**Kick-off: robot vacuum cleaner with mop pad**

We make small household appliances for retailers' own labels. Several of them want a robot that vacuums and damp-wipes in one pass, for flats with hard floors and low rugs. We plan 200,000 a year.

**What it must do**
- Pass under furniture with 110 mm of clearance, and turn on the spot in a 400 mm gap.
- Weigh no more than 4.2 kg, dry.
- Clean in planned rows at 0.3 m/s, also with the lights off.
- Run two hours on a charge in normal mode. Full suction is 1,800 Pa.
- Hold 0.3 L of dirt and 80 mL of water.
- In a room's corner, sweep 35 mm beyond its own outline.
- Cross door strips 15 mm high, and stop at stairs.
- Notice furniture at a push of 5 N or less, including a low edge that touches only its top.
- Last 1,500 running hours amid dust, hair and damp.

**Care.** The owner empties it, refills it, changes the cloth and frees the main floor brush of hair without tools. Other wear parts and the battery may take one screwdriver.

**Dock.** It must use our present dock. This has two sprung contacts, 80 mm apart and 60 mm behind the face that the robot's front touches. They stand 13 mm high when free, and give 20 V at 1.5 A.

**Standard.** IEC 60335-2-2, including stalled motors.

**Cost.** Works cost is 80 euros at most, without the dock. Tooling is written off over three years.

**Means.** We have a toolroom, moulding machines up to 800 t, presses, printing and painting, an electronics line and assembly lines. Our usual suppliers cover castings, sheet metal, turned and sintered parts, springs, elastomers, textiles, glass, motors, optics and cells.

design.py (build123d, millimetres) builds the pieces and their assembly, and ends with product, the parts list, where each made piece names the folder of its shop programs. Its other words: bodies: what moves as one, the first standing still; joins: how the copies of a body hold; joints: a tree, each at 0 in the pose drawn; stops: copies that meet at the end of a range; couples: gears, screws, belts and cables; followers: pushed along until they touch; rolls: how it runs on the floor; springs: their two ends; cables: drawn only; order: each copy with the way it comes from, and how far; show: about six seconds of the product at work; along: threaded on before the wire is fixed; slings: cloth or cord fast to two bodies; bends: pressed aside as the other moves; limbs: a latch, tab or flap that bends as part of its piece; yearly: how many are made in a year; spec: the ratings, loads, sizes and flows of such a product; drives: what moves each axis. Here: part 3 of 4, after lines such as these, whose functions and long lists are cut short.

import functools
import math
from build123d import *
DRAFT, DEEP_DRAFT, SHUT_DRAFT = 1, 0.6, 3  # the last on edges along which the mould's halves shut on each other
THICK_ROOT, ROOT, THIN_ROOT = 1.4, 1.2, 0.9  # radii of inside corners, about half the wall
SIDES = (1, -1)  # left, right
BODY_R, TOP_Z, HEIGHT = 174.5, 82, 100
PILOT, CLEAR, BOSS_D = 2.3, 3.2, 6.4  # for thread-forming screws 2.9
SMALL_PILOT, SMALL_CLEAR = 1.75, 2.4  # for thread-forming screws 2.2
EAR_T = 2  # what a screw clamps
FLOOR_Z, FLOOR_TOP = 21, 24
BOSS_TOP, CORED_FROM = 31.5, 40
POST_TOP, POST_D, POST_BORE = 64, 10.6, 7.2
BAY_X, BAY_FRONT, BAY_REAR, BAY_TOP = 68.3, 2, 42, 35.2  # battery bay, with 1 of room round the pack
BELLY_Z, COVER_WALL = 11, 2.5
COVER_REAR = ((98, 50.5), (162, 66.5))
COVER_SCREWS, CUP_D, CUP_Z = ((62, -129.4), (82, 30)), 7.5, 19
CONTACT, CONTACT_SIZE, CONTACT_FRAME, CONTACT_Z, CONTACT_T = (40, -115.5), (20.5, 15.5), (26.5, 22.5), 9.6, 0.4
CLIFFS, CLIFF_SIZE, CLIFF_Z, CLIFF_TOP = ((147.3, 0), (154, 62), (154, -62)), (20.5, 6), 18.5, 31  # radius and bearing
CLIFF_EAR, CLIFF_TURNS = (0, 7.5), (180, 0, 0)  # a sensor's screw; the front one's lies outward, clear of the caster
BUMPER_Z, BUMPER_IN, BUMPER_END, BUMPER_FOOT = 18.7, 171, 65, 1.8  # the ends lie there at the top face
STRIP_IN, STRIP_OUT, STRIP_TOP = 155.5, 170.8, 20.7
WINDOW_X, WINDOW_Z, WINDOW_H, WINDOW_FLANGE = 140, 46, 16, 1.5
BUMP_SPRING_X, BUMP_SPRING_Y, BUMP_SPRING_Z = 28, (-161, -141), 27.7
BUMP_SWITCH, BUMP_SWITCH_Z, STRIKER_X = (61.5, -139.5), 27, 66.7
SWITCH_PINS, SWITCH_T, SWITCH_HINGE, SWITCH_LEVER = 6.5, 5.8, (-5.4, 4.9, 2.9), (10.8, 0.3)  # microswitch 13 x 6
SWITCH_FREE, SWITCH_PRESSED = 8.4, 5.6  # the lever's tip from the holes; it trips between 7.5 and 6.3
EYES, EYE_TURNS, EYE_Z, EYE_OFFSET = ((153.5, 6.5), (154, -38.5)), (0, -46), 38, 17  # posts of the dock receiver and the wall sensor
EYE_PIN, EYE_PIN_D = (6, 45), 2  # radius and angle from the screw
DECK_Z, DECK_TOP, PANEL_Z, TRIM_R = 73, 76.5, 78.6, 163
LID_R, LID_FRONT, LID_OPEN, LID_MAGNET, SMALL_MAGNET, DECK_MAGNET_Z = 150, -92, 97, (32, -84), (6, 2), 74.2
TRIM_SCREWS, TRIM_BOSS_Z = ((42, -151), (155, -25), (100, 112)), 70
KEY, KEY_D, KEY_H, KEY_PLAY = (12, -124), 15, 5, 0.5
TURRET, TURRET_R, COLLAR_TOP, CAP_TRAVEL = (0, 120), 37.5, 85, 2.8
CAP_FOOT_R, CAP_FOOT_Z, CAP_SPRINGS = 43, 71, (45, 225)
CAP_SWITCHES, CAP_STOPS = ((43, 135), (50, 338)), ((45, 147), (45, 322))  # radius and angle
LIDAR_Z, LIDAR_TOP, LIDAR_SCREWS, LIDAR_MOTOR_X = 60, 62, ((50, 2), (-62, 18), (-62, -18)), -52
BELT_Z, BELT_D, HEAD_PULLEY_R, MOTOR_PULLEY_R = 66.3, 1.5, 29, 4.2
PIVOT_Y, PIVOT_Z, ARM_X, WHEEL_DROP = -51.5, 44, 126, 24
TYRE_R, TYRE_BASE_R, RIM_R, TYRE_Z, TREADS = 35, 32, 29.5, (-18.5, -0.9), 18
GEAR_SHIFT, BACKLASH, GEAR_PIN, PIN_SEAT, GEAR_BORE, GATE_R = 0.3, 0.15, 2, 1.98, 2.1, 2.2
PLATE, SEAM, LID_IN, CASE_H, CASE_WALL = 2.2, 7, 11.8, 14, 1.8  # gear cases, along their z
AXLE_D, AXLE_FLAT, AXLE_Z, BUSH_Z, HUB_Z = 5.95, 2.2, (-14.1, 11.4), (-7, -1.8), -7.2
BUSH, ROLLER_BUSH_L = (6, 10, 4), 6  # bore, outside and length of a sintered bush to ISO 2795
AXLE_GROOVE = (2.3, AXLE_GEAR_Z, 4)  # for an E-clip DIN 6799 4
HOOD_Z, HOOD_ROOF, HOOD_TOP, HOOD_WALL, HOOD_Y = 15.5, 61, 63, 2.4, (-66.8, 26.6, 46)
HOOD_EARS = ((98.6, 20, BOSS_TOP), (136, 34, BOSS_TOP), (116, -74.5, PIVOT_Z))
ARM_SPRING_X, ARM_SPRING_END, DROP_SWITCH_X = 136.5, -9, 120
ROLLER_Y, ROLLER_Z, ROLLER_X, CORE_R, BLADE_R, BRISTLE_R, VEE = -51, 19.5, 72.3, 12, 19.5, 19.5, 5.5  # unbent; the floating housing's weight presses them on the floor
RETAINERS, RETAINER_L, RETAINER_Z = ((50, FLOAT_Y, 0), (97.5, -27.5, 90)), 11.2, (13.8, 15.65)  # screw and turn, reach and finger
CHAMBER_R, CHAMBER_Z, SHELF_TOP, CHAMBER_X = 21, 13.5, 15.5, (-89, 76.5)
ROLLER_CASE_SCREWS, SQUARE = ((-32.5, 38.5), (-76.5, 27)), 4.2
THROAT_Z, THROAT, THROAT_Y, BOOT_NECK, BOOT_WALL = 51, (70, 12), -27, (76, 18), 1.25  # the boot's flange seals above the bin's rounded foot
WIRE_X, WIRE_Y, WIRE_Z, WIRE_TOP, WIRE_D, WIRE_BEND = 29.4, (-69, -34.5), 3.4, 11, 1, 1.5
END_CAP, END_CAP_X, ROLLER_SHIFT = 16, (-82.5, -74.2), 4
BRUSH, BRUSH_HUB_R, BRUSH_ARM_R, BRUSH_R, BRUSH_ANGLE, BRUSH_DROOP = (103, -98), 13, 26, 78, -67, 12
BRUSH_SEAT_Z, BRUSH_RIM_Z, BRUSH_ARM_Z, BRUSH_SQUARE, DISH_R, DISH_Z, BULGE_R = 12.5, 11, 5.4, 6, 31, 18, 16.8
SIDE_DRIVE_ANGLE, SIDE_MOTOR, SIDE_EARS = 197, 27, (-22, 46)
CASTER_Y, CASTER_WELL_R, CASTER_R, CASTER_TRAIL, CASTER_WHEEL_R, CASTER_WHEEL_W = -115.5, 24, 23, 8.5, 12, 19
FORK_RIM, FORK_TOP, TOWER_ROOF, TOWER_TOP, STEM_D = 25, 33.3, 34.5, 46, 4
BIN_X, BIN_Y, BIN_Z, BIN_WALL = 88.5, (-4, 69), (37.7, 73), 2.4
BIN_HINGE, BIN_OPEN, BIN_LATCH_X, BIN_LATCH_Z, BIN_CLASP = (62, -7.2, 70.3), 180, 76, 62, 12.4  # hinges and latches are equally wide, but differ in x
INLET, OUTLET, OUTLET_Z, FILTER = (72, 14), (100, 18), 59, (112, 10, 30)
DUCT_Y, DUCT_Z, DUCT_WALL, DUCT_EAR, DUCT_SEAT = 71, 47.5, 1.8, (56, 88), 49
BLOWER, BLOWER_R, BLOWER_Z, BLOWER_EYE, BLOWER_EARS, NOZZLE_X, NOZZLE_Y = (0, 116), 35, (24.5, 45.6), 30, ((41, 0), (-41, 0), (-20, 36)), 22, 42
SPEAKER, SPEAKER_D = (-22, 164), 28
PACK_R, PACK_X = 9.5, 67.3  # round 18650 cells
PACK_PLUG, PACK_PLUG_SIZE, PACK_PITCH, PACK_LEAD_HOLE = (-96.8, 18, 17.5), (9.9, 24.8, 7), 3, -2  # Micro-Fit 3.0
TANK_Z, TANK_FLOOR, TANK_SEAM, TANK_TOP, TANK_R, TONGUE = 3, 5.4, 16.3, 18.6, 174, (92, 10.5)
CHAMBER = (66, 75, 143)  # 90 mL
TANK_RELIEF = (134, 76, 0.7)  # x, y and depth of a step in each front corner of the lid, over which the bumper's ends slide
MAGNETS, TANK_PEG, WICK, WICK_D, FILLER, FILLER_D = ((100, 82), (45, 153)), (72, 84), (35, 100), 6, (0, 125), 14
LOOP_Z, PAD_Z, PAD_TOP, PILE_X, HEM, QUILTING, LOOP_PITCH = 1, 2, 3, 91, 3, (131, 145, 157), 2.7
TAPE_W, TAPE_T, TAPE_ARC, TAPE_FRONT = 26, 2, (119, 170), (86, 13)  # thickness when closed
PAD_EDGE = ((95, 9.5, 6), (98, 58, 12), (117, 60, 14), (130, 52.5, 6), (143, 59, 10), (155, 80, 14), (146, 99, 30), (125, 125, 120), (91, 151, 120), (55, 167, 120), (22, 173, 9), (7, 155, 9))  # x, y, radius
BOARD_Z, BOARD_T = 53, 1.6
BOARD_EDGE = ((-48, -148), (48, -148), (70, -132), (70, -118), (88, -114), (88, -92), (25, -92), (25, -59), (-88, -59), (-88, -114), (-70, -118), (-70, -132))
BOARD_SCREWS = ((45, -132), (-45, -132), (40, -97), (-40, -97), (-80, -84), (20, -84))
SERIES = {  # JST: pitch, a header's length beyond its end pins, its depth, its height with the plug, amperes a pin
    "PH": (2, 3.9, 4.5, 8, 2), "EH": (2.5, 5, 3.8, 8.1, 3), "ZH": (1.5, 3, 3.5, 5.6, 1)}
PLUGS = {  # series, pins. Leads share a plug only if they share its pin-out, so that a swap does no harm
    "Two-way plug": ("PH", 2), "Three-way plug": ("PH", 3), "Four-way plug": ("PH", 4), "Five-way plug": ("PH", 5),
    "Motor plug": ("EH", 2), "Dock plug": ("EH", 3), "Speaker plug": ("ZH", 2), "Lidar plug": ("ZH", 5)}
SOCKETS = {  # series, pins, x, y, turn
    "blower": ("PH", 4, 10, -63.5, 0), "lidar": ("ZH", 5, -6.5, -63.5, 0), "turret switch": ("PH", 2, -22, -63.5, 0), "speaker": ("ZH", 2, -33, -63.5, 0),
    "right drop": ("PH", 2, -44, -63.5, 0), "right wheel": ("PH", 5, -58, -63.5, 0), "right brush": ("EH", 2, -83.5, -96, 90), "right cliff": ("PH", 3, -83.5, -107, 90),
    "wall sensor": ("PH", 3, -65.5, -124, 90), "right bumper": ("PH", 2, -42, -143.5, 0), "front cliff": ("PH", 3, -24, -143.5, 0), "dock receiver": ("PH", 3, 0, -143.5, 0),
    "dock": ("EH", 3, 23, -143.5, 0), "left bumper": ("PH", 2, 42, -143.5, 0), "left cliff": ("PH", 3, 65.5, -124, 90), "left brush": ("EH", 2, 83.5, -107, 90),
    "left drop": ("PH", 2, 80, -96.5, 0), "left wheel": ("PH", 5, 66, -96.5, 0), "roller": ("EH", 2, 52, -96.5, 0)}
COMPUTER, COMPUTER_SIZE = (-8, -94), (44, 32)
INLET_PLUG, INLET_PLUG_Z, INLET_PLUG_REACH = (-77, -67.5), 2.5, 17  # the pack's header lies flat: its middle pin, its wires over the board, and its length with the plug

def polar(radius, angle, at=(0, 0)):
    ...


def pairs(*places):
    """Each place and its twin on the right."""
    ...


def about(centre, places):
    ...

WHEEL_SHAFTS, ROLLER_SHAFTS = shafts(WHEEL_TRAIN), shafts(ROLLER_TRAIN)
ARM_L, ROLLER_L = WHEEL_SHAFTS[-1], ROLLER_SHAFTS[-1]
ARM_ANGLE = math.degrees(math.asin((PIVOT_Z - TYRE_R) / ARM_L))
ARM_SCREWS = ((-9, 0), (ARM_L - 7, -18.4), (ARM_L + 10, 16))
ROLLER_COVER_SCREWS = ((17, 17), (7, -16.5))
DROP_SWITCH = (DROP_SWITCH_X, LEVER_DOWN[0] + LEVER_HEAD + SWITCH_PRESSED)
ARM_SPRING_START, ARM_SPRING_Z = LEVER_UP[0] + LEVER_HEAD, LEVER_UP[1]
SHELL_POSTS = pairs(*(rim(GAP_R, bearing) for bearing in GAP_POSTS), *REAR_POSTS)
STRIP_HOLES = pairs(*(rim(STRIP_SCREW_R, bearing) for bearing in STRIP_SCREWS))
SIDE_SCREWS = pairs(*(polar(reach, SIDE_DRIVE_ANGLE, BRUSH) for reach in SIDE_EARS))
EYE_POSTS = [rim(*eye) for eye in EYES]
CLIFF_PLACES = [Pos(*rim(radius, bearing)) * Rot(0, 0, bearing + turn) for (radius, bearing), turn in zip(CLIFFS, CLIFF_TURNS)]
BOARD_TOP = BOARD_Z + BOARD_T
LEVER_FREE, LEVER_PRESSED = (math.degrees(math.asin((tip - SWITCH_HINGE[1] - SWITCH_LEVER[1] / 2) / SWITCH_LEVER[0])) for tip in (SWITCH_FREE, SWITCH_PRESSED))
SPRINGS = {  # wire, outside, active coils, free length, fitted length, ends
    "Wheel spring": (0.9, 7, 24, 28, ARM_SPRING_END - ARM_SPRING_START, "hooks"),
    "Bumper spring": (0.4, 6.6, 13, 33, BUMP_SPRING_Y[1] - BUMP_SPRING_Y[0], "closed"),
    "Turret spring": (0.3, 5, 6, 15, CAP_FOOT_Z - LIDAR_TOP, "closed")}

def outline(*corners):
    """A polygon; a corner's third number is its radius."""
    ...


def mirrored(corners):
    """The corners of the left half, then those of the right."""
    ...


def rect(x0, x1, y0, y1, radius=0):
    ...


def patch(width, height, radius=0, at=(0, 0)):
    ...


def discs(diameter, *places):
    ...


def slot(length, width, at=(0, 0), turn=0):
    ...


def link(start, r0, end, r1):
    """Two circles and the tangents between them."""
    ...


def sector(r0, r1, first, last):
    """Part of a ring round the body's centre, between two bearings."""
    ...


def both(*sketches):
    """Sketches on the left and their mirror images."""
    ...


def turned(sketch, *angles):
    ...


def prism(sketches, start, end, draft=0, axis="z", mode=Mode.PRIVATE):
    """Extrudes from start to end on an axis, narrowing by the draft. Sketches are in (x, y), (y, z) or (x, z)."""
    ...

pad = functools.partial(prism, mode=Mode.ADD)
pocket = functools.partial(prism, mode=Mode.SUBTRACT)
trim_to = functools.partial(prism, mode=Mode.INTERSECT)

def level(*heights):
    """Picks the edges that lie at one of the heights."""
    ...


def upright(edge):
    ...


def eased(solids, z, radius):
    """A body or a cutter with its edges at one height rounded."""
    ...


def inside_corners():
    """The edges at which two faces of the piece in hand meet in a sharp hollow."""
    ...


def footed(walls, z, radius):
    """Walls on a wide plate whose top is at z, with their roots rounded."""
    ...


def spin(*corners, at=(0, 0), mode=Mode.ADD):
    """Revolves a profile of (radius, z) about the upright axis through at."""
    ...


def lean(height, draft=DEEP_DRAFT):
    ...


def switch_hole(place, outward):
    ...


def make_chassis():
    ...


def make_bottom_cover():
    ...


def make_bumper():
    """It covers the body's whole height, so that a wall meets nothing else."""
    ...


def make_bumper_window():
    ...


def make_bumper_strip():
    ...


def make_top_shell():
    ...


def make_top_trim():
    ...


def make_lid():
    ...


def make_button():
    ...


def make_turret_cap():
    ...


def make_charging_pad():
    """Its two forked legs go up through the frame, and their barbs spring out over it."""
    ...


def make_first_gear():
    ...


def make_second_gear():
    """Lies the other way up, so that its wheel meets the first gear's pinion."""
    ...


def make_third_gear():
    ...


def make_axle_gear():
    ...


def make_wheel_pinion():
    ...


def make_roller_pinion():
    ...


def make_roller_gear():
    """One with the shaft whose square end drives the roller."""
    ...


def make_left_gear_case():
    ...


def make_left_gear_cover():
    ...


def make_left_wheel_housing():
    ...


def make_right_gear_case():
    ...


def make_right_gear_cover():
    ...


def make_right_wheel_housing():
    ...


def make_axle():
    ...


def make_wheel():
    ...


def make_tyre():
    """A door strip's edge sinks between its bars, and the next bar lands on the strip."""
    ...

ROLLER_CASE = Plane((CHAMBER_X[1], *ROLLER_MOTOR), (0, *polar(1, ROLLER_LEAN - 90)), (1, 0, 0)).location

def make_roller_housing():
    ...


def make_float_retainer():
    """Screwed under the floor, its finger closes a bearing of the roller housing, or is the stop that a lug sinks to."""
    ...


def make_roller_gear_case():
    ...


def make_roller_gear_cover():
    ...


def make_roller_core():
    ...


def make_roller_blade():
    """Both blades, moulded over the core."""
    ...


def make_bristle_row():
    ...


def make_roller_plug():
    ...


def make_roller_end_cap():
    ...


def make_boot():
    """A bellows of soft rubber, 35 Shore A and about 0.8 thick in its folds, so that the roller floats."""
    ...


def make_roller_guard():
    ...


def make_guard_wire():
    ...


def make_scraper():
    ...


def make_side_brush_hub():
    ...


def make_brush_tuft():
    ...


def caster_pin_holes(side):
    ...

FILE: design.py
def make_caster_fork():
    half, low, y0, y1 = CASTER_WHEEL_W / 2 + 0.7, 7.5, CASTER_TRAIL - CASTER_WHEEL_R - 0.9, CASTER_TRAIL + CASTER_WHEEL_R + 0.7
    bowl = lambda r: revolve(Plane.XZ.location * (discs(2 * r, (0, FORK_RIM)) & rect(0, 30, low, FORK_RIM)).face(), Axis.Z, mode=Mode.PRIVATE)
    hood = lambda wall: outline((-half - wall, y0 - wall, 4 + wall), (half + wall, y0 - wall, 4 + wall), (half + wall, y1 + wall / 2, 7 + wall), (-half - wall, y1 + wall / 2, 7 + wall))
    with BuildPart() as fork:
        add(bowl(CASTER_R))
        add(bowl(CASTER_R + 0.7) & prism([rect(x - 0.6, x + 0.6, -CASTER_R + 2, y0 - 3) for x in (-8, 0, 8)], FORK_RIM, low, DEEP_DRAFT))
        pad(hood(3.2), FORK_RIM, low, DRAFT)
        add((bowl(CASTER_R - 2) & prism(discs(60), low + 2, FORK_RIM)) - prism(hood(2.6), low, FORK_RIM, DRAFT), mode=Mode.SUBTRACT)
        pad(hood(2), FORK_RIM, FORK_RIM + 2)
        pad(discs(9), FORK_RIM + 2, FORK_TOP, DRAFT)
        fillet(inside_corners().filter_by(level(FORK_RIM + 2)), THIN_ROOT)
        add(eased(prism(hood(0), low, FORK_RIM, DEEP_DRAFT), FORK_RIM, THIN_ROOT), mode=Mode.SUBTRACT)
        pocket(discs(STEM_D - 0.06), FORK_RIM, FORK_TOP)
        add([caster_pin_holes(side) for side in SIDES], mode=Mode.SUBTRACT)
    return fork.part


def make_caster_roller():
    half, r = CASTER_WHEEL_W / 2, CASTER_WHEEL_R
    with BuildPart() as roller:
        with BuildSketch(Plane.XZ):
            with BuildLine():
                ThreePointArc((r - 3.8, -half), (r, 0), (r - 3.8, half))
                Polyline((r - 3.8, half), (6.9, half), (6.7, 1.2), (3.6, 1.2), (3.4, half), (1.69, half), (1.58, 0), (1.69, -half), (3.4, -half), (3.6, -1.2), (6.7, -1.2), (6.9, -half), (r - 3.8, -half))
            make_face()
        revolve(axis=Axis.Z)
    return roller.part


STEM_HEAD, STEM_GROOVE, STEM_TOP = (3.2, 1.3), (TOWER_TOP + 0.2, TOWER_TOP + 0.85, 3.2), TOWER_TOP + 2.5  # the groove takes an E-clip DIN 6799 3.2


def make_caster_stem():
    r, (head, height), (g0, g1, groove) = STEM_D / 2, STEM_HEAD, STEM_GROOVE
    with BuildPart() as stem:
        spin((0, FORK_RIM - height), (head, FORK_RIM - height, 0.3), (head, FORK_RIM), (r, FORK_RIM), (r, STEM_TOP - 0.3), (r - 0.3, STEM_TOP), (0, STEM_TOP))
        pocket(discs(STEM_D + 1) - discs(groove), g0, g1)
    return stem.part


# ---------------------------------------------------------------- bin and air way
def bin_plan(wall=0):
    return rect(-BIN_X + wall, BIN_X - wall, BIN_Y[0] + wall, BIN_Y[1] - wall, max(4.5 - wall * 0.7, 1))


def bin_face(z):
    """How far the bin's wall stands back from its rim at a height."""
    return lean(BIN_Z[1] - 3 - z)


def bin_inlet():
    return prism(patch(*INLET, 3, (0, THROAT_Z)), BIN_Y[0] - 0.5, BIN_Y[0] + 2.8, axis="y")


def bin_outlet():
    return prism(patch(*OUTLET, 3, (0, OUTLET_Z)), BIN_Y[1] + 0.5, BIN_Y[1] - 2.8, axis="y")


SEAL_T, SEAL_SQUEEZE, SEAL_WEB, FILTER_WEB, GASKET_LIFT, RAIL_ROOT = 2, 0.55, 3.2, 2, 0.5, 1.3  # both gaskets are of 2 mm foam; the filter's stands clear of the bin's rounded corners
FILTER_Z = BIN_Z[0] + BIN_WALL
FILTER_Y = BIN_Y[1] - BIN_WALL - bin_face(FILTER_Z) - SEAL_T + SEAL_SQUEEZE - FILTER[1] / 2
BIN_LID_Z = BIN_Z[1] + SEAL_T - SEAL_SQUEEZE
BIN_LID_TOP, LATCH_SILL = BIN_LID_Z + 2.2, BIN_LATCH_Z - 0.05


def bin_pin_holes(side, diameter, reach=6.5):
    return prism(discs(diameter, BIN_HINGE[1:]), side * (BIN_HINGE[0] - reach), side * (BIN_HINGE[0] + reach), axis="x")


def bin_ledges():
    rear = BIN_Y[1]
    ledge = outline((rear - 1, BIN_LATCH_Z), (rear + 1.4, BIN_LATCH_Z), (rear + 1.4, BIN_LATCH_Z + 0.6), (rear - 1, BIN_LATCH_Z + 5))
    return [prism(ledge, side * (BIN_LATCH_X - 2.8), side * (BIN_LATCH_X + 2.8), axis="x") for side in SIDES]


def make_bin():
    (bottom, top), (hinge_x, hinge_y, hinge_z) = BIN_Z, BIN_HINGE
    with BuildPart() as tub:
        pad(bin_plan(), top, top - 3)
        add(eased(prism(bin_plan(), top - 3, bottom, DEEP_DRAFT), bottom, ROOT + BIN_WALL))  # the round leads it in past the boot and the gasket
        pocket(bin_plan(BIN_WALL), top, top - 3)
        pocket(bin_plan(BIN_WALL), top - 3, FILTER_Z, DEEP_DRAFT)
        pocket(bin_plan(BIN_WALL - 1.1), top, top - 1.7, 35)  # leaves a narrow rim for the seal, and leads the filter in
        x, y = FILTER[0] / 2 + 0.1, FILTER_Y - FILTER[1] / 2
        rail = top - 4.5
        pad(both(rect(x, x + 1.9, y - 2.4, BIN_Y[1] - 1.2), rect(x - 4, x + 1.9, y - 2.4, y)), FILTER_Z, rail, DEEP_DRAFT)  # the filter's rails
        fillet(inside_corners().filter_by(lambda edge: upright(edge) and edge.length > 10 and edge.center().Y > y + 1), RAIL_ROOT)
        fillet(inside_corners().filter_by(level(FILTER_Z)), ROOT)
        pocket(outline((y - 1.4, rail), (y + 0.2, rail), (y + 0.2, rail - 5)), -x, x, axis="x")
        pad(both(rect(hinge_x - 2.5, hinge_x + 2.5, hinge_y - 2.5, BIN_Y[0] + 1)), top, hinge_z - 2.7, DEEP_DRAFT)
        add(bin_ledges())
        add([bin_inlet(), bin_outlet(), *(bin_pin_holes(side, GEAR_PIN) for side in SIDES)], mode=Mode.SUBTRACT)
    return tub.part


def latch_windows():
    return prism(both(rect(BIN_LATCH_X - 3.9, BIN_LATCH_X + 3.9, BIN_Y[1] - 0.4, BIN_Y[1] + 4)), BIN_LID_TOP, LATCH_SILL, SHUT_DRAFT)


def make_bin_lid():
    (front, rear), (hinge_x, hinge_y, hinge_z), half = BIN_Y, BIN_HINGE, BIN_CLASP / 2
    heel = 2 * hinge_y - front  # meets the bin's wall when the lid is open
    with BuildPart() as lid:
        pad(bin_plan(), BIN_LID_Z, BIN_LID_TOP)
        add(eased(prism([patch(44, 18, 6, (0, y)) for y in (14, 36)], BIN_LID_Z, BIN_LID_Z - 9, 3), BIN_LID_Z - 9, ROOT + 1.8))  # two finger wells
        pocket([patch(40.4, 14.4, 4.2, (0, y)) for y in (14, 36)], BIN_LID_TOP, BIN_LID_Z - 7.2, 3)
        fillet(inside_corners(), ROOT)
        pad(both(patch(1.6, 6, 0, (40, FILTER_Y))), BIN_LID_Z, FILTER_Z + FILTER[2] + 0.3, DRAFT)  # keeps the filter down
        # forked hinges at the front; at the rear, loops that spring over the bin's ledges
        forks = both(rect(hinge_x - half, hinge_x - 2.8, heel, front + 1), rect(hinge_x + 2.8, hinge_x + half, heel, front + 1))
        pad(forks, BIN_LID_Z, BIN_LID_TOP)
        cheek = link((hinge_y, hinge_z), 2.7, (hinge_y, BIN_LID_Z + 5), 3.2)
        add(prism(forks, BIN_LID_Z, hinge_z - 3, DEEP_DRAFT) & prism(cheek, -BIN_X, BIN_X, axis="x"))
        low = LATCH_SILL
        loop = outline((rear - 1, BIN_LID_Z), (rear - 1, BIN_LID_TOP), (rear + 2, BIN_LID_TOP, 1), (rear + 2.2, low), (rear + 3.4, low - 2.5), (rear + 3.4, low - 4), (rear + 1.9, low - 4), (rear + 0.5, low - 1.2), (rear + 0.4, BIN_LID_Z))
        for side in SIDES:
            pad(loop, side * (BIN_LATCH_X - half), side * (BIN_LATCH_X + half), axis="x")
        add(latch_windows(), mode=Mode.SUBTRACT)
        add([bin_pin_holes(side, GEAR_PIN + 0.2) for side in SIDES], mode=Mode.SUBTRACT)
    return lid.part


def make_bin_seal():
    """Soft closed-cell foam, which the latches press onto the bin's rim."""
    with BuildPart() as seal:
        pad(bin_plan() - bin_plan(SEAL_WEB), BIN_LID_Z - SEAL_T, BIN_LID_Z)
    return seal.part


def make_filter_gasket():
    with BuildPart() as gasket:
        width, height = FILTER[0] - 2 * RAIL_ROOT, FILTER[2] - GASKET_LIFT
        pad(patch(width, height, 1) - patch(width - 2 * FILTER_WEB, height - 2 * FILTER_WEB, 1), 0, SEAL_T)
    return gasket.part


def make_inlet_flap():
    with BuildPart() as flap:
        pad(patch(INLET[0] + 6, INLET[1] + 8, 2, (0, 2)), 0, 0.5)
    return flap.part


DUCT_BLEND = 2  # each side of the funnel's foot
DUCT_ROWS = ((DUCT_Y, 53, 70.5), (DUCT_Y + 2, 52.9, 70.4), (83, 50, 59.4), (104, 27, 59.2), (BLOWER[1] + 23, 22, 58.8))  # y, half width, top


def duct_form(wall):
    floor = lambda y: DUCT_Z + lean(y - DUCT_Y)
    rows = [(y - wall * (k == len(DUCT_ROWS) - 1), half - wall * 1.2, top - wall * (1.3 if k == 1 else 1)) for k, (y, half, top) in enumerate(DUCT_ROWS)]
    rows = [(y - wall * 0.5 * (k in (1, 2)), half, top - 0.1 * k * bool(wall)) for k, (y, half, top) in enumerate(rows)]
    shell = lambda rows, ruled: loft([Plane.XZ.offset(-y).location * rect(-half, half, floor(y) + wall, top, 3 - wall).face() for y, half, top in rows], ruled=ruled, mode=Mode.PRIVATE)
    before, knee, after = (Vector(row) for row in rows[1:4])
    start, end = (knee + (row - knee) * (DUCT_BLEND / abs(row.X - knee.X)) for row in (before, after))
    form = shell([*rows[:2], start], True) + shell([start, knee * 0.4 + (start + end) * 0.3, end], False) + shell([end, *rows[3:]], True)
    return form.fillet(THIN_ROOT + DUCT_WALL - wall, form.faces().sort_by(Axis.Y)[-1].edges())


def duct_holes():
    return prism([discs(BLOWER_EYE, BLOWER), discs(CLEAR, *pairs(DUCT_EAR))], DUCT_Z - 3, DUCT_SEAT + EAR_T + 0.4)


def make_duct():
    with BuildPart() as duct:
        add(duct_form(0))
        pad(patch(OUTLET[0] + 10, OUTLET[1] + 8, 4, (0, OUTLET_Z)), DUCT_Y, DUCT_Y + 1.6, axis="y")
        x, y = DUCT_EAR
        rise = lean(y - DUCT_Y, 0.55)
        pad(both(rect(x - 22, x + 4, DUCT_SEAT - rise, DUCT_SEAT + EAR_T + rise)), DUCT_Y, y + 4, 0.55, "y")
        fillet(inside_corners().filter_by(lambda edge: edge.length > 5 and abs(edge.center().Z - DUCT_SEAT - EAR_T) < 0.5), THIN_ROOT)
        add([duct_form(DUCT_WALL), duct_holes()], mode=Mode.SUBTRACT)
    return duct.part


def make_duct_gasket():
    """Soft foam, so that the bin slides past it."""
    with BuildPart() as gasket:
        pad(patch(OUTLET[0] + 10, OUTLET[1] + 8, 4) - patch(OUTLET[0] + 2, OUTLET[1] + 1, 2), 0, 3)
    return gasket.part


def make_blower_gasket():
    with BuildPart() as gasket:
        pad(discs(BLOWER_EYE + 12) - discs(BLOWER_EYE + 1), 0, 3.5)
    return gasket.part


def make_exhaust_foam():
    """Open-cell foam."""
    with BuildPart() as foam:
        pad(patch(32, 22, 2), 0, 8)
    return foam.part


# ---------------------------------------------------------------- tank and pad
def tank_plan(wall=0):
    (x0, y0), (x1, y1) = COVER_REAR
    front = outline(*mirrored([(x0, y0 + 0.6 + wall), (x1 + 32, y1 + 8.6 + wall), (x1 + 32, 200)]))
    with BuildSketch(mode=Mode.PRIVATE) as plan:
        add(discs(2 * (TANK_R - wall)) & front)
        fillet([corner for corner in plan.vertices() if abs(corner.X) > 150], 5 - wall)
    return plan.sketch


def water_plan(wall=0):
    return rect(-CHAMBER[0] - wall, CHAMBER[0] + wall, CHAMBER[1] - wall, CHAMBER[2] + wall, 5 + wall)


def tape_arc(grow=0):
    first, last = TAPE_ARC
    spare = math.degrees(grow / QUILTING[1])
    return sector(QUILTING[0] - grow, QUILTING[0] + TAPE_W + grow, first - spare, last + spare)


def tape_strip(grow=0):
    half, front = TAPE_FRONT
    return rect(-half - grow, half + grow, front - grow, front + TAPE_W + grow)

def make_tank():
    with BuildPart() as tank:
        pad(tank_plan(), TANK_FLOOR, TANK_SEAM, DRAFT)
        pad(tank_plan(), TANK_FLOOR, TANK_Z, 25)
        pocket(tank_plan(2.4), TANK_SEAM, TANK_FLOOR, DRAFT)
        # the water chamber, and ribs that carry the lid
        pad(water_plan(2.4), TANK_FLOOR, TANK_SEAM, DRAFT)
        across = [rect(start, end, y - 1, y + 1) for start, end, y in ((83.5, 150, 71), (CHAMBER[0] + 1, 134.5, 94), (CHAMBER[0] + 1, 114.5, 119))]
        along = [rect(x - 1, x + 1, start, end) for x, start, end in ((30, 57, CHAMBER[1] - 1), (30, CHAMBER[2] + 1, 165), (84, 57, 145), (114, 61.5, 122.5), (134, 66.5, 99.5))]
        pad(both(*across, *along), TANK_FLOOR, TANK_SEAM, DRAFT)
        pocket(water_plan(), TANK_SEAM, TANK_FLOOR, DRAFT)
        fillet(inside_corners().filter_by(upright).filter_by(lambda edge: edge.center().Y > COVER_REAR[1][1]), THICK_ROOT)
        over_tapes = footed(tank.part, TANK_FLOOR + TAPE_T, ROOT) & prism(both(tape_arc(2.4)), TANK_FLOOR - 1, TANK_FLOOR + TAPE_T + 2 * ROOT)
        pad(rect(-TONGUE[0], TONGUE[0], TONGUE[1], COVER_REAR[0][1] + 6, 5), TANK_Z, TANK_FLOOR)
        pad([rect(x - 0.8, x + 0.8, TONGUE[1] + 3, COVER_REAR[0][1] + 2) for x in range(-75, 76, 30)], TANK_FLOOR, TANK_FLOOR + 4, DRAFT)
        fillet(inside_corners().filter_by(level(TANK_FLOOR)), ROOT)
        # the tapes lie in recesses, so that the whole underside presses the pad
        add(over_tapes)
        pad(tape_strip(2.3), TANK_FLOOR, TANK_FLOOR + TAPE_T)
        pocket([*both(tape_arc(0.4)), tape_strip(0.4)], TANK_Z, TANK_Z + TAPE_T)
        pocket(discs(WICK_D - 0.4, *pairs(WICK)), TANK_Z, TANK_FLOOR)
    return tank.part


def make_tank_lid():
    x, y, depth = TANK_RELIEF
    with BuildPart() as lid:
        pad(tank_plan(0.2), TANK_SEAM, TANK_TOP)
        pocket(both(rect(x, TANK_R, 0, y, 2)), TANK_TOP, TANK_TOP - depth, DRAFT)
        pad(tank_plan(2.55) - tank_plan(3.7), TANK_SEAM, TANK_SEAM - 1.5)  # locates it for welding
        pad(discs(11.5, *pairs(*MAGNETS)), TANK_SEAM, TANK_TOP - 4.5)
        pocket(discs(8.1, *pairs(*MAGNETS)), TANK_TOP, TANK_TOP - 3)
        pad(discs(4.6, *pairs(TANK_PEG)), TANK_TOP, FLOOR_TOP - 0.5, 3)
        pocket(discs(2, *pairs(TANK_PEG)), TANK_SEAM, FLOOR_TOP - 2, DRAFT)
        pocket(discs(FILLER_D, FILLER), TANK_SEAM, TANK_TOP)
    return lid.part


def make_tank_plug():
    r = FILLER_D / 2 + 0.35
    with BuildPart() as plug:
        spin((0.5, 0), (r - 2, 0), (r - 2, -4), (r - 0.6, -4), (r, -3), (r, 0), (r + 2.5, 0), (r + 2.5, 1.5, 0.5), (0.5, 1.5))  # with a breather hole
    return plug.part


def make_wick():
    with BuildPart() as wick:
        pad(discs(WICK_D), 0, 4)
    return wick.part


@functools.cache
def pad_plan(inset=0):
    with BuildSketch(mode=Mode.PRIVATE) as plan:
        add(outline(*mirrored(PAD_EDGE)))
        if inset:
            offset(amount=-inset)
    return plan.sketch


def make_pad_backing():
    with BuildPart() as backing:
        pad(pad_plan(), PAD_Z, PAD_TOP)
    return backing.part


def pile_plan():
    return pad_plan(HEM) & rect(-PILE_X, PILE_X, 0, 200)


def make_pad_pile():
    with BuildPart() as pile:
        pad(pile_plan(), LOOP_Z, PAD_Z)
    return pile.part


def make_pad_loops():
    """Rows of loops across the pile, pinched along the quilting seams."""
    rows = [rect(-PILE_X, PILE_X, y, y + LOOP_PITCH * 0.7) for y in (13 + k * LOOP_PITCH for k in range(58))]
    with BuildPart() as loops:
        pad(rows, LOOP_Z, 0)
        trim_to(pile_plan(), 0, LOOP_Z)
        pocket([sector(r - 0.8, r + 0.8, 100, 260) for r in QUILTING], 0, LOOP_Z - 0.2)
        pad(pile_plan() - (pad_plan(HEM + 1.5) & rect(1.5 - PILE_X, PILE_X - 1.5, 0, 200)), LOOP_Z, LOOP_Z - 0.4)
    return loops.part


def make_pad_stitching():
    """The overlocked hem, and the seams across the wings."""
    with BuildPart() as thread:
        pad(pad_plan() - pad_plan(HEM - 0.1), PAD_Z - 1.2, PAD_Z)
        pad([(sector(r - 0.4, r + 0.4, 100, 260) & pad_plan(1)) - rect(-PILE_X, PILE_X, 0, 200) for r in QUILTING], PAD_Z - 0.4, PAD_Z)
    return thread.part


def make_tape(plan, hooks):
    middle = PAD_TOP + TAPE_T / 2
    with BuildPart() as tape:
        pad(plan, middle, PAD_TOP + TAPE_T * hooks)
    return tape.part


def make_main_board():
    with BuildPart() as board:
        pad(outline(*((x, y, 1.5) for x, y in BOARD_EDGE)), 0, BOARD_T)
        pocket(discs(CLEAR, *BOARD_SCREWS), 0, BOARD_T)
        pocket(discs(3, (INLET_PLUG[0], INLET_PLUG[1] + 4.3)), 0, BOARD_T)  # for the Micro-Fit header's peg
    return board.part


def make_spring(name):
    wire, outside, _, _, fitted, _ = SPRINGS[name]
    with BuildPart() as spring:
        pad(discs(outside) - discs(outside - 2 * wire), 0, fitted)
    return spring.part


# ---------------------------------------------------------------- bought parts
def cross_recess(width, top, depth):
    pocket(patch(width, width / 4.5) + patch(width / 4.5, width), top, top - depth)


def make_pan_screw(d, length, head, height, point):
    """Pan head with a cross recess, ISO 7045 or thread-forming."""
    with BuildPart() as screw:
        tip = (d * 0.1, 0.8 * d) if point else (d * 0.38, d * 0.12)
        spin((0, -length), (tip[0], -length), (d / 2, tip[1] - length), (d / 2, 0), (head / 2, 0), (head / 2, height, height * 0.55), (0, height))
        cross_recess(head * 0.58, height, height * 0.58)
    return screw.part


def make_strip_screw():
    with BuildPart() as screw:
        spin((0, -8), (0.3, -8), (1.1, -6.4), (1.1, -1.2), (2.1, -0.2), (2.1, 0), (0, 0))
        cross_recess(2.5, 0, 0.8)
    return screw.part


def make_pin(d, length):
    with BuildPart() as pin:
        pad(discs(d), 0, length)
        chamfer(pin.edges().filter_by(GeomType.CIRCLE), d / 10)
    return pin.part


def make_magnet(d, height):
    with BuildPart() as magnet:
        pad(discs(d), 0, height)
        chamfer(magnet.edges().filter_by(GeomType.CIRCLE), 0.2)
    return magnet.part


def make_bush(length):
    with BuildPart() as bush:
        pad(discs(BUSH[1]) - discs(BUSH[0]), 0, length)
        chamfer(bush.edges().filter_by(GeomType.CIRCLE), 0.3)
    return bush.part


def make_e_clip(groove, outside, thickness):
    with BuildPart() as clip:
        pad(discs(outside) - discs(groove) - rect(0, outside, -0.42 * groove, 0.42 * groove), 0, thickness)
    return clip.part


MOTOR_THREAD, OUTPUT_THREAD = 3.8, 8


def make_can_motor(d, length, boss, boss_h, shaft, screw, spacing):
    """A brushed motor with its face on z = 0 and its two threads on the y axis."""
    with BuildPart() as motor:
        spin((0, -length), (d / 2 - 0.5, -length), (d / 2 - 0.5, 4 - length), (d / 2, 4 - length), (d / 2, 0, 0.9), (boss / 2, 0), (boss / 2, boss_h), (0, boss_h))
        pocket(discs(shaft + 0.04), boss_h, -length)
        pocket(discs(d - 9), -4, 6 - length)
        pocket(discs(screw, (0, spacing / 2), (0, -spacing / 2)), 0, -MOTOR_THREAD)
        pad([patch(0.5, 2.4, 0, (side * d / 3, 0)) for side in SIDES], -length, -length - 1.2)  # terminals
    return motor.part


def make_armature(d, length, shaft, reach, tail):
    with BuildPart() as rotor:
        pad(discs(shaft), -length - tail, reach)
        pad(discs(d - 10), -5, 11 - length)
        pad(discs(5), 11 - length, 7 - length)  # commutator
    return rotor.part


WHEEL_MOTOR, ROLLER_MOTOR_SIZE = (24.4, 30.8), (27.7, 37.8)  # cans of size 370 and 385


def make_encoder_board():
    back = -WHEEL_MOTOR[1]
    with BuildPart() as board:
        pad(discs(23) - discs(4) - [patch(0.5, 2.4, 0, (side * WHEEL_MOTOR[0] / 3, 0)) for side in SIDES], back, back - 1)
        pad([patch(3, 3, 0, (side * 4, -8.5)) for side in SIDES], back - 1, back - 2.6)  # Hall sensors
        pad(patch(10, 5, 0, (0, 10.5)), back - 1, back - 3.8)  # socket for the motor's and the encoder's leads
    return board.part


def make_encoder_magnet():
    with BuildPart() as disc:
        pad(discs(12) - discs(2), -WHEEL_MOTOR[1] - 1.5, -WHEEL_MOTOR[1] - 3.3)
    return disc.part


def make_side_drive():
    """Upright motor on a flat gear case; the output is at the origin, the motor toward +x."""
    top = BOSS_TOP + EAR_T
    with BuildPart() as drive:
        pad(link((0, 0), 16, (SIDE_MOTOR, 0), 13.5), FLOOR_TOP, top)
        pad(discs(36.4) - rect(4, 30, -30, 30) - rect(-30, -15, -30, 30) - discs(7, polar(20.2, 100), polar(20.2, -100)), FLOOR_TOP, FLOOR_TOP + 2)
        pad(discs(23.6), FLOOR_TOP, FLOOR_Z)
        pad(link((SIDE_EARS[0], 0), 4, (SIDE_EARS[1], 0), 4.01), BOSS_TOP, top)
        pocket(discs(CLEAR, *((x, 0) for x in SIDE_EARS)), BOSS_TOP, top)
        spin((0, top), (12.2, top), (12.2, top + 14, 1), (3, top + 14), (3, top + 15), (0, top + 15), at=(SIDE_MOTOR, 0))
        pocket(discs(8.1), FLOOR_Z, BOSS_TOP)
        pocket(discs(27), FLOOR_TOP + 2, BOSS_TOP - 2)
    return drive.part


def make_side_drive_output():
    with BuildPart() as output:
        pad(discs(8), DISH_Z + 0.2, BOSS_TOP - 0.1)
        pad(discs(26), FLOOR_TOP + 2.1, BOSS_TOP - 2.1)  # the last gear
        pad(patch(BRUSH_SQUARE, BRUSH_SQUARE, 0.8), BRUSH_SEAT_Z, DISH_Z + 0.2)
        pocket(discs(3), BRUSH_SEAT_Z, BRUSH_SEAT_Z + OUTPUT_THREAD)
    return output.part


def make_blower():
    low, high = BLOWER_Z
    with BuildPart() as blower:
        spin((0, low), (BLOWER_R, low, 2.5), (BLOWER_R, high, 2.5), (0, high))
        pad(rect(NOZZLE_X - 13, NOZZLE_X + 12.5, 0, NOZZLE_Y), low + 1, high - 1)
        pad([link(at, 4, (at[0] * 0.7, at[1] * 0.7), 6) for at in BLOWER_EARS], BOSS_TOP, BOSS_TOP + EAR_T)
        pocket(discs(CLEAR, *BLOWER_EARS), BOSS_TOP, BOSS_TOP + EAR_T)
        pocket(discs(2 * BLOWER_R - 4) + rect(NOZZLE_X - 11, NOZZLE_X + 10.5, 0, NOZZLE_Y + 1), low + 2.5, high - 2)
        pocket(discs(BLOWER_EYE), high - 2, high)
        pad(discs(22) - discs(3.05), low + 2.5, low + 9)  # stator
    return blower.part


def make_impeller():
    low, high = BLOWER_Z
    with BuildPart() as impeller:
        spin((0, low + 3), (1.5, low + 3), (1.5, low + 9.2), (11.5, low + 9.2), (11.5, low + 3.5), (13.5, low + 3.5), (13.5, low + 9.2), (27, low + 9.2), (27, low + 10.5), (5, low + 11), (0, low + 14))
        pad(turned(outline((12, 0), (20, 5), (24, 12), (23.2, 12.4), (19.3, 5.7), (11.6, 0.9)), *range(0, 360, 40)), low + 10, high - 3.4)
        pad(discs(54) - discs(BLOWER_EYE), high - 3.4, high - 2.4)
    return impeller.part


CAP_SWITCH_AT = [Pos(*polar(radius, angle), CAP_FOOT_Z - SWITCH_FREE) * Rot(0, 0, angle + 90) * Pos(-5, SWITCH_T / 2, 0) * Rot(90, 0, 0) for radius, angle in CAP_SWITCHES]


def make_lidar_base():
    motor = (LIDAR_MOTOR_X, 0)
    with BuildPart() as base:
        pad(outline((-67, -25, 6), (-30, -36), (42, -36, 4), (56, 2, 6), (34, 36, 4), (-30, 36), (-67, 25, 6)), LIDAR_Z, LIDAR_TOP)
        pad(discs(20), LIDAR_TOP, LIDAR_TOP + 10)  # hub with the bearing and the coils
        pad(discs(24.4, motor), LIDAR_Z, LIDAR_Z - 12.5)
        pocket(discs(2.05, motor), LIDAR_TOP, LIDAR_Z - 10)
        pocket(discs(CLEAR, *LIDAR_SCREWS), LIDAR_Z, LIDAR_TOP)
        pegs = [polar(CAP_FOOT_R, angle) for angle in CAP_SPRINGS]
        pad(patch(5, 12, 0, (-64, 0)), LIDAR_TOP, LIDAR_TOP + 4.6)  # its socket
        pad(discs(4.1, *pegs, *(polar(*stop) for stop in CAP_STOPS)), LIDAR_TOP, CAP_FOOT_Z - CAP_TRAVEL)
        pad(discs(3, *pegs), LIDAR_TOP, DECK_Z - 0.2)
        for place in CAP_SWITCH_AT:
            add(place * prism(rect(-6.4, 6.4, -2.5, 3), SWITCH_T, SWITCH_T + 1.5))
            add(place * prism(rect(-6.6, 6.6, -6, 5.5), -6, SWITCH_T), mode=Mode.SUBTRACT)
            add(place * prism(discs(2, *pairs((SWITCH_PINS / 2, 0))), 0.5, SWITCH_T))
    return base.part


def make_lidar_head():
    r, low = HEAD_PULLEY_R, LIDAR_TOP + 1.5
    with BuildPart() as head:
        spin((10.05, low), (r + 0.8, low), (r + 0.8, BELT_Z - 1.6), (r - BELT_D / 2, BELT_Z - 0.4), (r - BELT_D / 2, BELT_Z + 0.4), (r + 0.8, BELT_Z + 1.6), (r + 0.8, BELT_Z + 3), (31, BELT_Z + 4), (30.5, HEIGHT - 5.4, 1), (0, HEIGHT - 5.4),
             (0, LIDAR_TOP + 10.1), (10.05, LIDAR_TOP + 10.1))
        pocket(discs(56), LIDAR_TOP + 12, COLLAR_TOP - 1)
        pocket([discs(6, (12, COLLAR_TOP + 4.3)), discs(8, (-12, COLLAR_TOP + 4.3))], -35, -22, axis="y")  # laser and camera
    return head.part


def make_lidar_pulley():
    r = MOTOR_PULLEY_R
    with BuildPart() as pulley:
        spin((0, LIDAR_Z - 9.9), (1, LIDAR_Z - 9.9), (1, BELT_Z - 2.4), (r + 0.8, BELT_Z - 2.4), (r + 0.8, BELT_Z - 1.6), (r - BELT_D / 2, BELT_Z - 0.4), (r - BELT_D / 2, BELT_Z + 0.4), (r + 0.8, BELT_Z + 1.6), (r + 0.8, BELT_Z + 2.4), (0, BELT_Z + 2.4))
    return pulley.part


def make_lidar_belt():
    path = (Pos(0, 0, BELT_Z) * link((0, 0), HEAD_PULLEY_R, (LIDAR_MOTOR_X, 0), MOTOR_PULLEY_R)).wire()
    with BuildPart() as belt:
        with BuildSketch(Plane(path @ 0, z_dir=path % 0)):
            Circle(BELT_D / 2)
        sweep(path=path)
    return belt.part


def make_switch_case():
    with BuildPart() as case:
        pad(rect(-6.4, 6.4, -1.5, 5, 0.4), 0, SWITCH_T)
        pocket(discs(2.1, *pairs((SWITCH_PINS / 2, 0))), 0, SWITCH_T)
        pocket(discs(1.3, SWITCH_HINGE) + rect(SWITCH_HINGE[0], 1, SWITCH_HINGE[1] - 0.3, 6), 1.2, SWITCH_T - 1.2)
        pad([patch(0.5, 3.5, 0, (x, -3.25)) for x in (-5.08, 0, 5.08)], 2.3, 3.5)  # terminals
    return case.part


def make_switch_lever():
    with BuildPart() as lever:
        pad(Pos(*SWITCH_HINGE[:2]) * Rot(0, 0, LEVER_FREE) * (discs(1.2) + patch(*SWITCH_LEVER, 0, (SWITCH_LEVER[0] / 2, 0))), 1.3, SWITCH_T - 1.3)
    return lever.part


def make_cliff_sensor():
    length, width = CLIFF_SIZE
    with BuildPart() as sensor:
        pad(slot(length, width), CLIFF_Z + 0.6, FLOOR_TOP + 3)
        pad(slot(length + 2, width + 2), FLOOR_TOP + 3, CLIFF_TOP)
        pad(link((0, 0), 3.5, CLIFF_EAR, 2.6) - discs(SMALL_CLEAR, CLIFF_EAR), CLIFF_TOP - EAR_T, CLIFF_TOP)
        pad(patch(2.4, width), CLIFF_Z + 0.6, CLIFF_Z)  # screen between emitter and receiver
        pocket([slot(7, 4, (side * 5.4, 0)) for side in SIDES], CLIFF_Z + 0.6, CLIFF_Z + 1.1)
    return sensor.part


def make_infrared_eye():
    """Its foot is at the origin, and it looks toward -y."""
    with BuildPart() as eye:
        pad([link((0, 0), 4, (-EYE_OFFSET, 0), 4.01), link((0, 0), 3.5, polar(*EYE_PIN), 2.4)], 0, EAR_T)
        pocket([discs(CLEAR), discs(EYE_PIN_D + 0.1, polar(*EYE_PIN))], 0, EAR_T)  # for its screw and the pin that aims it
        pad(patch(18, 8, 1.5, (-EYE_OFFSET, 0)), 0, 12)
        pad(discs(5, *((-EYE_OFFSET + side * 4.5, WINDOW_Z - EYE_Z) for side in SIDES)), -4, -6, axis="y")
    return eye.part


def make_battery():
    """The sleeve round four cells, with the protection board in its right end."""
    with BuildPart() as pack:
        pad(slot(4 * PACK_R, 2 * PACK_R), -PACK_X, PACK_X, axis="x")
        pocket(discs(18.4, (PACK_R, 0), (-PACK_R, 0)), -64, 65.3, axis="x")
        pocket(discs(10, (PACK_R, 0), (-PACK_R, 0)), 65.3, PACK_X, axis="x")  # the sleeve is shrunk over their rims
    return pack.part


def make_battery_plug():
    """The pack's plug in the socket of the board's lead."""
    width, length, height = PACK_PLUG_SIZE
    with BuildPart() as plug:
        pad(patch(width, height, 0.5), -length / 2, 1.5, axis="y")
        pad(patch(width - 1.4, height - 1.6) - patch(2, 1, 0, (0, 0.8 - height / 2)), 1.5, length / 2, axis="y")  # with its key
    return plug.part


def make_inlet_plug():
    """Micro-Fit right-angle header with its plug in it."""
    with BuildPart() as plug:
        pad(rect(-6.3, 6.3, -1, 8.9), 0, 4.6)
        pad(rect(-4.9, 4.9, 8.9, INLET_PLUG_REACH), 0.3, 4.6)
        pad(rect(-1.7, 1.7, 5, INLET_PLUG_REACH - 3), 4.6, 7)  # latch
    return plug.part


def make_cell():
    with BuildPart() as cell:
        spin((0, 0), (9.2, 0, 0.4), (9.2, 63.8, 0.4), (3.3, 63.8), (3.3, 65), (0, 65))
    return cell.part


def make_filter():
    """Pleated paper in a frame that is wedged like its seat, with a tab to pull it by."""
    width, depth, height = FILTER
    pleats = [(x, depth / 2 * 0.8 * (-1) ** k) for k, x in enumerate(range(2 - width // 2, width // 2 - 1, 3))]
    with BuildPart() as element:
        front, rear = -depth / 2 - lean(height, 0.55), depth / 2 + lean(height)
        pad(outline((1.3 - depth / 2, 0), (depth / 2, 0), (rear, height), (front - 7, height), (front - 7, height - 2), (front, height - 2), (-depth / 2, 1.5)), -12, 12, axis="x")
        pad(outline((1.3 - depth / 2, 0), (depth / 2, 0), (rear, height), (front, height), (-depth / 2, 1.5)), -width / 2, width / 2, axis="x")
        pocket([patch(width - 5, height - 5, 0, (0, height / 2)), *both(outline((width / 2 - 1.2, 0), (width / 2, 0), (width / 2, 1.2)))], -depth, depth, axis="y")
        pad(outline(*((x, y + 0.6) for x, y in pleats), *((x, y - 0.6) for x, y in reversed(pleats))), 2, height - 2)
    return element.part


def make_battery_pad():
    with BuildPart() as foam:
        pad(patch(120, 32, 3), 0, 4)
    return foam.part


def make_speaker():
    with BuildPart() as speaker:
        spin((0, 1.6), (11, 0.8), (12, 0), (SPEAKER_D / 2, 0), (SPEAKER_D / 2, 2), (8, 3), (8, 5), (0, 5))
    return speaker.part


def make_socket(plug):
    """JST header with its plug in it."""
    series, pins = PLUGS[plug]
    pitch, ends, depth, height, _ = SERIES[series]
    row, shroud = pitch * (pins - 1), height * 0.75
    with BuildPart() as socket:
        pad(patch(row + ends, depth), 0, shroud)
        pad(patch(row + ends - 0.1, depth - 1.1), shroud, height)
        pocket(patch(row, 0.6, 0, (0, -depth / 2)), 2, shroud)  # key
    return socket.part


def make_computer_module():
    length, width = COMPUTER_SIZE
    with BuildPart() as module:
        pad([patch(20, 2, 0, (0, side * (width / 2 - 2))) for side in SIDES], 0, 2)  # pin rows
        pad(patch(length, width, 1), 2, 3.2)
        pad(patch(length - 12, width - 6), 3.2, 5.6)  # heat sink
        pad([patch(1.2, width - 6, 0, (k * 3.4, 0)) for k in range(-4, 5)], 5.6, 10)
    return module.part


def make_key_switch():
    with BuildPart() as switch:
        pad(patch(6, 6, 0.4), 0, 3.5)
        pad(discs(3.5), 3.5, KEY_H)
    return switch.part


def make_warranty_seal():
    with BuildPart() as seal:
        pad(sector(STRIP_IN + 2, STRIP_OUT - 2, 103.5, 110.5), BUMPER_Z - 0.1, BUMPER_Z)
    return seal.part


# ---------------------------------------------------------------- places
def axis_frame(origin, along, toward=(0, 0, 1)):
    return Plane(origin, toward, along).location


def from_above(places, z):
    return [Pos(x, y, z) for x, y, *_ in places]


def from_below(places, z):
    return [Pos(x, y, z) * Rot(180, 0, 0) for x, y in places]


def point(place, *local):
    return [round(v, 3) for v in (place * Pos(*local)).position]


def way(place, *local):
    return [round(b - a, 4) for a, b in zip(place.position, (place * Pos(*local)).position)]


ARM_WAY = (0, *polar(1, -ARM_ANGLE))
ARMS = [axis_frame((side * ARM_X, PIVOT_Y, PIVOT_Z), (side, 0, 0), ARM_WAY) for side in SIDES]
ARM_CASES = [axis_frame((side * ARM_X, PIVOT_Y, PIVOT_Z), (1, 0, 0), ARM_WAY) for side in SIDES]
ENCODERS = [ARMS[0], ARMS[1] * Rot(0, 0, 180)]  # both sockets point up
AXLES = [arm * Pos(ARM_L, 0, 0) for arm in ARMS]
GEARBOXES = [*((arm, WHEEL_SHAFTS) for arm in ARMS), (ROLLER_CASE, ROLLER_SHAFTS)]
TURN_OVER = Pos(0, 0, CASE_H) * Rot(180, 0, 0)
CASE_SCREWS = [*(case * Pos(x, y, 0) * Rot(90 - 90 * side, 0, 0) * Pos(0, 0, SEAM + EAR_T) for case, side in zip(ARM_CASES, SIDES) for x, y in ARM_SCREWS),
               *(ROLLER_CASE * Pos(x, y, SEAM + EAR_T) for x, y in ROLLER_COVER_SCREWS), *(place * Pos(*CLIFF_EAR, CLIFF_TOP) for place in CLIFF_PLACES)]
ROLLER = Pos(0, ROLLER_Y, ROLLER_Z)
BRUSHES = [Pos(side * BRUSH[0], BRUSH[1]) * Rot(0, 0, side * (BRUSH_ANGLE + 90) - 90) for side in SIDES]
SIDE_DRIVES = [Pos(side * BRUSH[0], BRUSH[1]) * Rot(0, 0, side * (SIDE_DRIVE_ANGLE + 90) - 90) for side in SIDES]
CASTER = Pos(0, CASTER_Y)
CASTER_AXLE = axis_frame((0, CASTER_Y + CASTER_TRAIL, CASTER_WHEEL_R), (1, 0, 0))
SWITCHES = [Pos(*BUMP_SWITCH, BUMP_SWITCH_Z + SWITCH_T) * Rot(180, 0, 0), Pos(-BUMP_SWITCH[0], BUMP_SWITCH[1], BUMP_SWITCH_Z) * Rot(0, 0, 180),
            Pos(*DROP_SWITCH, HOOD_TOP) * Rot(0, 0, 180), Pos(-DROP_SWITCH[0], DROP_SWITCH[1], HOOD_TOP + SWITCH_T) * Rot(180, 0, 0), *(Pos(*TURRET) * place for place in CAP_SWITCH_AT)]
SWITCH_SCREWS = [Pos(*switch_hole(at, -1), z + SWITCH_T) for place, z in ((BUMP_SWITCH, BUMP_SWITCH_Z), (DROP_SWITCH, HOOD_TOP)) for at in pairs(place)]
SPEAKER_PLACE = axis_frame((SPEAKER[0], SPEAKER[1] + lean(SPEAKER_D / 2), FLOOR_TOP + SPEAKER_D / 2), (0, *polar(1, 180 - DEEP_DRAFT)), (1, 0, 0))
EYE_PLACES = [Pos(*post, EYE_Z) * Rot(0, 0, turn) for post, turn in zip(EYE_POSTS, EYE_TURNS)]
FLAP = axis_frame((0, BIN_Y[0] + BIN_WALL + bin_face(THROAT_Z) + 0.5, THROAT_Z), (0, *polar(1, 180 + DEEP_DRAFT)), (1, 0, 0))
FILTER_BACK = axis_frame((0, FILTER_Y + FILTER[1] / 2 + lean(FILTER[2] / 2), FILTER_Z + (FILTER[2] + GASKET_LIFT) / 2), (0, *polar(1, -DEEP_DRAFT)), (1, 0, 0))
TAPE_ARCS = [Pos(), Rot(0, 0, 360 - sum(TAPE_ARC))]
BATTERY = Pos(0, (BAY_FRONT + BAY_REAR) / 2, BELLY_Z + COVER_WALL + PACK_R)
BODY_SCREWS = {  # thread-forming screws 2.9 x 9.5, by the step that drives them
    "roller case": [axis_frame((CHAMBER_X[1] + EAR_T, y, z), (1, 0, 0)) for y, z in ROLLER_CASE_SCREWS],
    "wheel housings": [Pos(x, y, z + EAR_T) for x, y, z in pairs(*HOOD_EARS)],
    "side drives": from_above(SIDE_SCREWS, BOSS_TOP + EAR_T),
    "blower": from_above(about(BLOWER, BLOWER_EARS), BOSS_TOP + EAR_T),
    "duct": from_above(pairs(DUCT_EAR), DUCT_SEAT + EAR_T),
    "eyes": from_above(EYE_POSTS, EYE_Z + EAR_T),
    "board": from_above(BOARD_SCREWS, BOARD_TOP),
    "trim": from_below(pairs(*TRIM_SCREWS), TRIM_BOSS_Z - EAR_T),
    "lidar": from_above(about(TURRET, LIDAR_SCREWS), LIDAR_TOP),
    "top": from_below(SHELL_POSTS, POST_TOP - EAR_T),
    "cover": from_below(pairs(*COVER_SCREWS), CUP_Z),
    "retainers": from_below(pairs(*(retainer[:2] for retainer in RETAINERS)), FLOOR_Z - EAR_T)}


def sockets(plug):
    return [Pos(x, y, BOARD_TOP) * Rot(0, 0, turn) for series, pins, x, y, turn in SOCKETS.values() if (series, pins) == PLUGS[plug]]


def copies(places, piece):
    return [place * piece for place in places]


if __name__ == "__main__":
    assembly = Compound(children=[
        Pos() * make_chassis(),  # Chassis-1
        Pos() * make_bottom_cover(),  # Bottom cover-1
        Pos() * make_top_shell(),  # Top shell-1
        Pos() * make_top_trim(),  # Top trim-1
        Pos() * make_lid(),  # Lid-1
        *copies([at for z in (PANEL_Z - SMALL_MAGNET[1], DECK_MAGNET_Z) for at in from_above(pairs(LID_MAGNET), z)], make_magnet(*SMALL_MAGNET)),  # Lid magnet
        *copies(from_above(pairs(KEY), 0), make_button()),  # Button
        Pos(*TURRET) * make_turret_cap(),  # Turret cap-1
        *copies([Pos(*polar(CAP_FOOT_R, angle, TURRET), LIDAR_TOP) for angle in CAP_SPRINGS], make_spring("Turret spring")),  # Turret spring
        Pos() * make_bumper(),  # Bumper-1
        Pos() * make_bumper_window(),  # Bumper window-1
        Pos() * make_bumper_strip(),  # Bumper strip-1
        Pos() * make_warranty_seal(),  # Warranty seal-1
        *copies(from_below(STRIP_HOLES, BUMPER_Z), make_strip_screw()),  # Strip screw
        *copies([axis_frame((side * BUMP_SPRING_X, BUMP_SPRING_Y[0], BUMP_SPRING_Z), (0, 1, 0)) for side in SIDES], make_spring("Bumper spring")),  # Bumper spring
        *copies(from_above(pairs(CONTACT), CONTACT_Z + CONTACT_T), make_charging_pad()),  # Charging pad
        Pos() * make_left_wheel_housing(),  # Left wheel housing-1
        Pos() * make_right_wheel_housing(),  # Right wheel housing-1
        ARM_CASES[0] * make_left_gear_case(),  # Left gear case-1
        ARM_CASES[1] * make_right_gear_case(),  # Right gear case-1
        ARM_CASES[0] * make_left_gear_cover(),  # Left gear cover-1
        ARM_CASES[1] * make_right_gear_cover(),  # Right gear cover-1
        *copies([axis_frame((side * ARM_SPRING_X, ARM_SPRING_START, ARM_SPRING_Z), (0, 1, 0)) for side in SIDES], make_spring("Wheel spring")),  # Wheel spring
        *copies(ARMS, make_can_motor(*WHEEL_MOTOR, 6.4, 1.7, 2, 3, 17)),  # Wheel motor
        *copies(ARMS, make_armature(*WHEEL_MOTOR, 2, 8, 3.3)),  # Wheel motor rotor
        *copies(ENCODERS, make_encoder_board()),  # Encoder board
        *copies(ARMS, make_encoder_magnet()),  # Encoder magnet
        *copies([arm * Pos(0, side * 8.5, EAR_T) for arm in ARMS for side in SIDES], make_pan_screw(3, 5, 5.6, 2.4, False)),  # Wheel motor screw
        *copies(ARMS, make_wheel_pinion()),  # Wheel pinion
        *copies([box * Pos(x, 0, 1) for box, centres in GEARBOXES for x in centres[1:-1]], make_pin(GEAR_PIN, 12)),  # Gear pin
        *copies([box * Pos(centres[1], 0, 0) for box, centres in GEARBOXES], make_first_gear()),  # First gear
        *copies([box * Pos(centres[2], 0, 0) * TURN_OVER for box, centres in GEARBOXES], make_second_gear()),  # Second gear
        *copies([arm * Pos(WHEEL_SHAFTS[3], 0, 0) for arm in ARMS], make_third_gear()),  # Third gear
        *copies(AXLES, make_axle_gear()),  # Axle gear
        *copies(AXLES, make_axle()),  # Axle

        *copies([axle * Pos(0, 0, AXLE_GROOVE[0]) for axle in AXLES], make_e_clip(4, 9, 0.7)),  # Axle clip
        *copies([axle * Pos(0, 0, z) for axle in AXLES for z in BUSH_Z], make_bush(BUSH[2])),  # Bush
        ROLLER_CASE * Pos(ROLLER_L, 0, PLATE - ROLLER_BUSH_L) * make_bush(ROLLER_BUSH_L),  # Roller bush-1
        *copies(AXLES, make_wheel()),  # Wheel
        *copies(AXLES, make_tyre()),  # Tyre
        *copies([*(axle * Pos(0, 0, TYRE_Z[0] + 2.4) * Rot(180, 0, 0) for axle in AXLES), *from_below(pairs(BRUSH), BRUSH_SEAT_Z - 1.5)], make_pan_screw(3, 8, 5.6, 2.4, False)),  # Hub screw
        *copies(CASE_SCREWS, make_pan_screw(2.2, 6.5, 4.2, 1.83, True)),  # Case screw
        Pos() * make_roller_housing(),  # Roller housing-1
        *copies([Pos(side * x, y) * Rot(0, 0, side * (turn - 90) + 90) for x, y, turn in RETAINERS for side in SIDES], make_float_retainer()),  # Float retainer
        ROLLER_CASE * make_roller_gear_case(),  # Roller gear case-1
        ROLLER_CASE * make_roller_gear_cover(),  # Roller gear cover-1
        ROLLER_CASE * make_can_motor(*ROLLER_MOTOR_SIZE, 10, 2, 2.3, 2.5, 16),  # Roller motor-1
        ROLLER_CASE * make_armature(*ROLLER_MOTOR_SIZE, 2.3, 12, 0),  # Roller motor rotor-1
        *copies([ROLLER_CASE * Pos(0, side * 8, EAR_T) for side in SIDES], make_pan_screw(2.5, 5, 5, 2.1, False)),  # Roller motor screw
        ROLLER_CASE * make_roller_pinion(),  # Roller pinion-1
        ROLLER_CASE * Pos(ROLLER_L, 0, 0) * make_roller_gear(),  # Roller gear-1
        ROLLER * make_roller_core(),  # Roller core-1
        ROLLER * make_roller_blade(),  # Roller blade-1
        *copies([ROLLER * Rot(angle, 0, 0) for angle in (0, 180)], make_bristle_row()),  # Bristle row
        axis_frame((-ROLLER_X, ROLLER_Y, ROLLER_Z), (1, 0, 0)) * make_roller_plug(),  # Roller plug-1
        axis_frame((END_CAP_X[0], ROLLER_Y, ROLLER_Z), (1, 0, 0)) * make_roller_end_cap(),  # Roller end cap-1
        Pos() * make_roller_guard(),  # Roller guard-1
        *copies([Pos(side * WIRE_X, 0, 0) for side in SIDES], make_guard_wire()),  # Guard wire
        Pos() * make_scraper(),  # Scraper-1
        Pos() * make_boot(),  # Boot-1
        *copies(SIDE_DRIVES, make_side_drive()),  # Side brush gear motor
        *copies(BRUSHES, make_side_drive_output()),  # Side brush output
        *copies(BRUSHES, make_side_brush_hub()),  # Side brush hub
        *copies([brush * Rot(0, 0, angle) for brush in BRUSHES for angle in (0, 120, 240)], make_brush_tuft()),  # Bristle tuft
        CASTER * make_caster_fork(),  # Caster fork-1
        CASTER * make_caster_stem(),  # Caster stem-1
        CASTER * Pos(0, 0, STEM_GROOVE[0]) * make_e_clip(3.2, 7, 0.6),  # Caster clip-1
        CASTER_AXLE * make_caster_roller(),  # Caster roller-1
        CASTER_AXLE * Pos(0, 0, -13) * make_pin(3, 26),  # Caster pin-1
        Pos() * make_bin(),  # Bin-1
        Pos() * make_bin_lid(),  # Bin lid-1
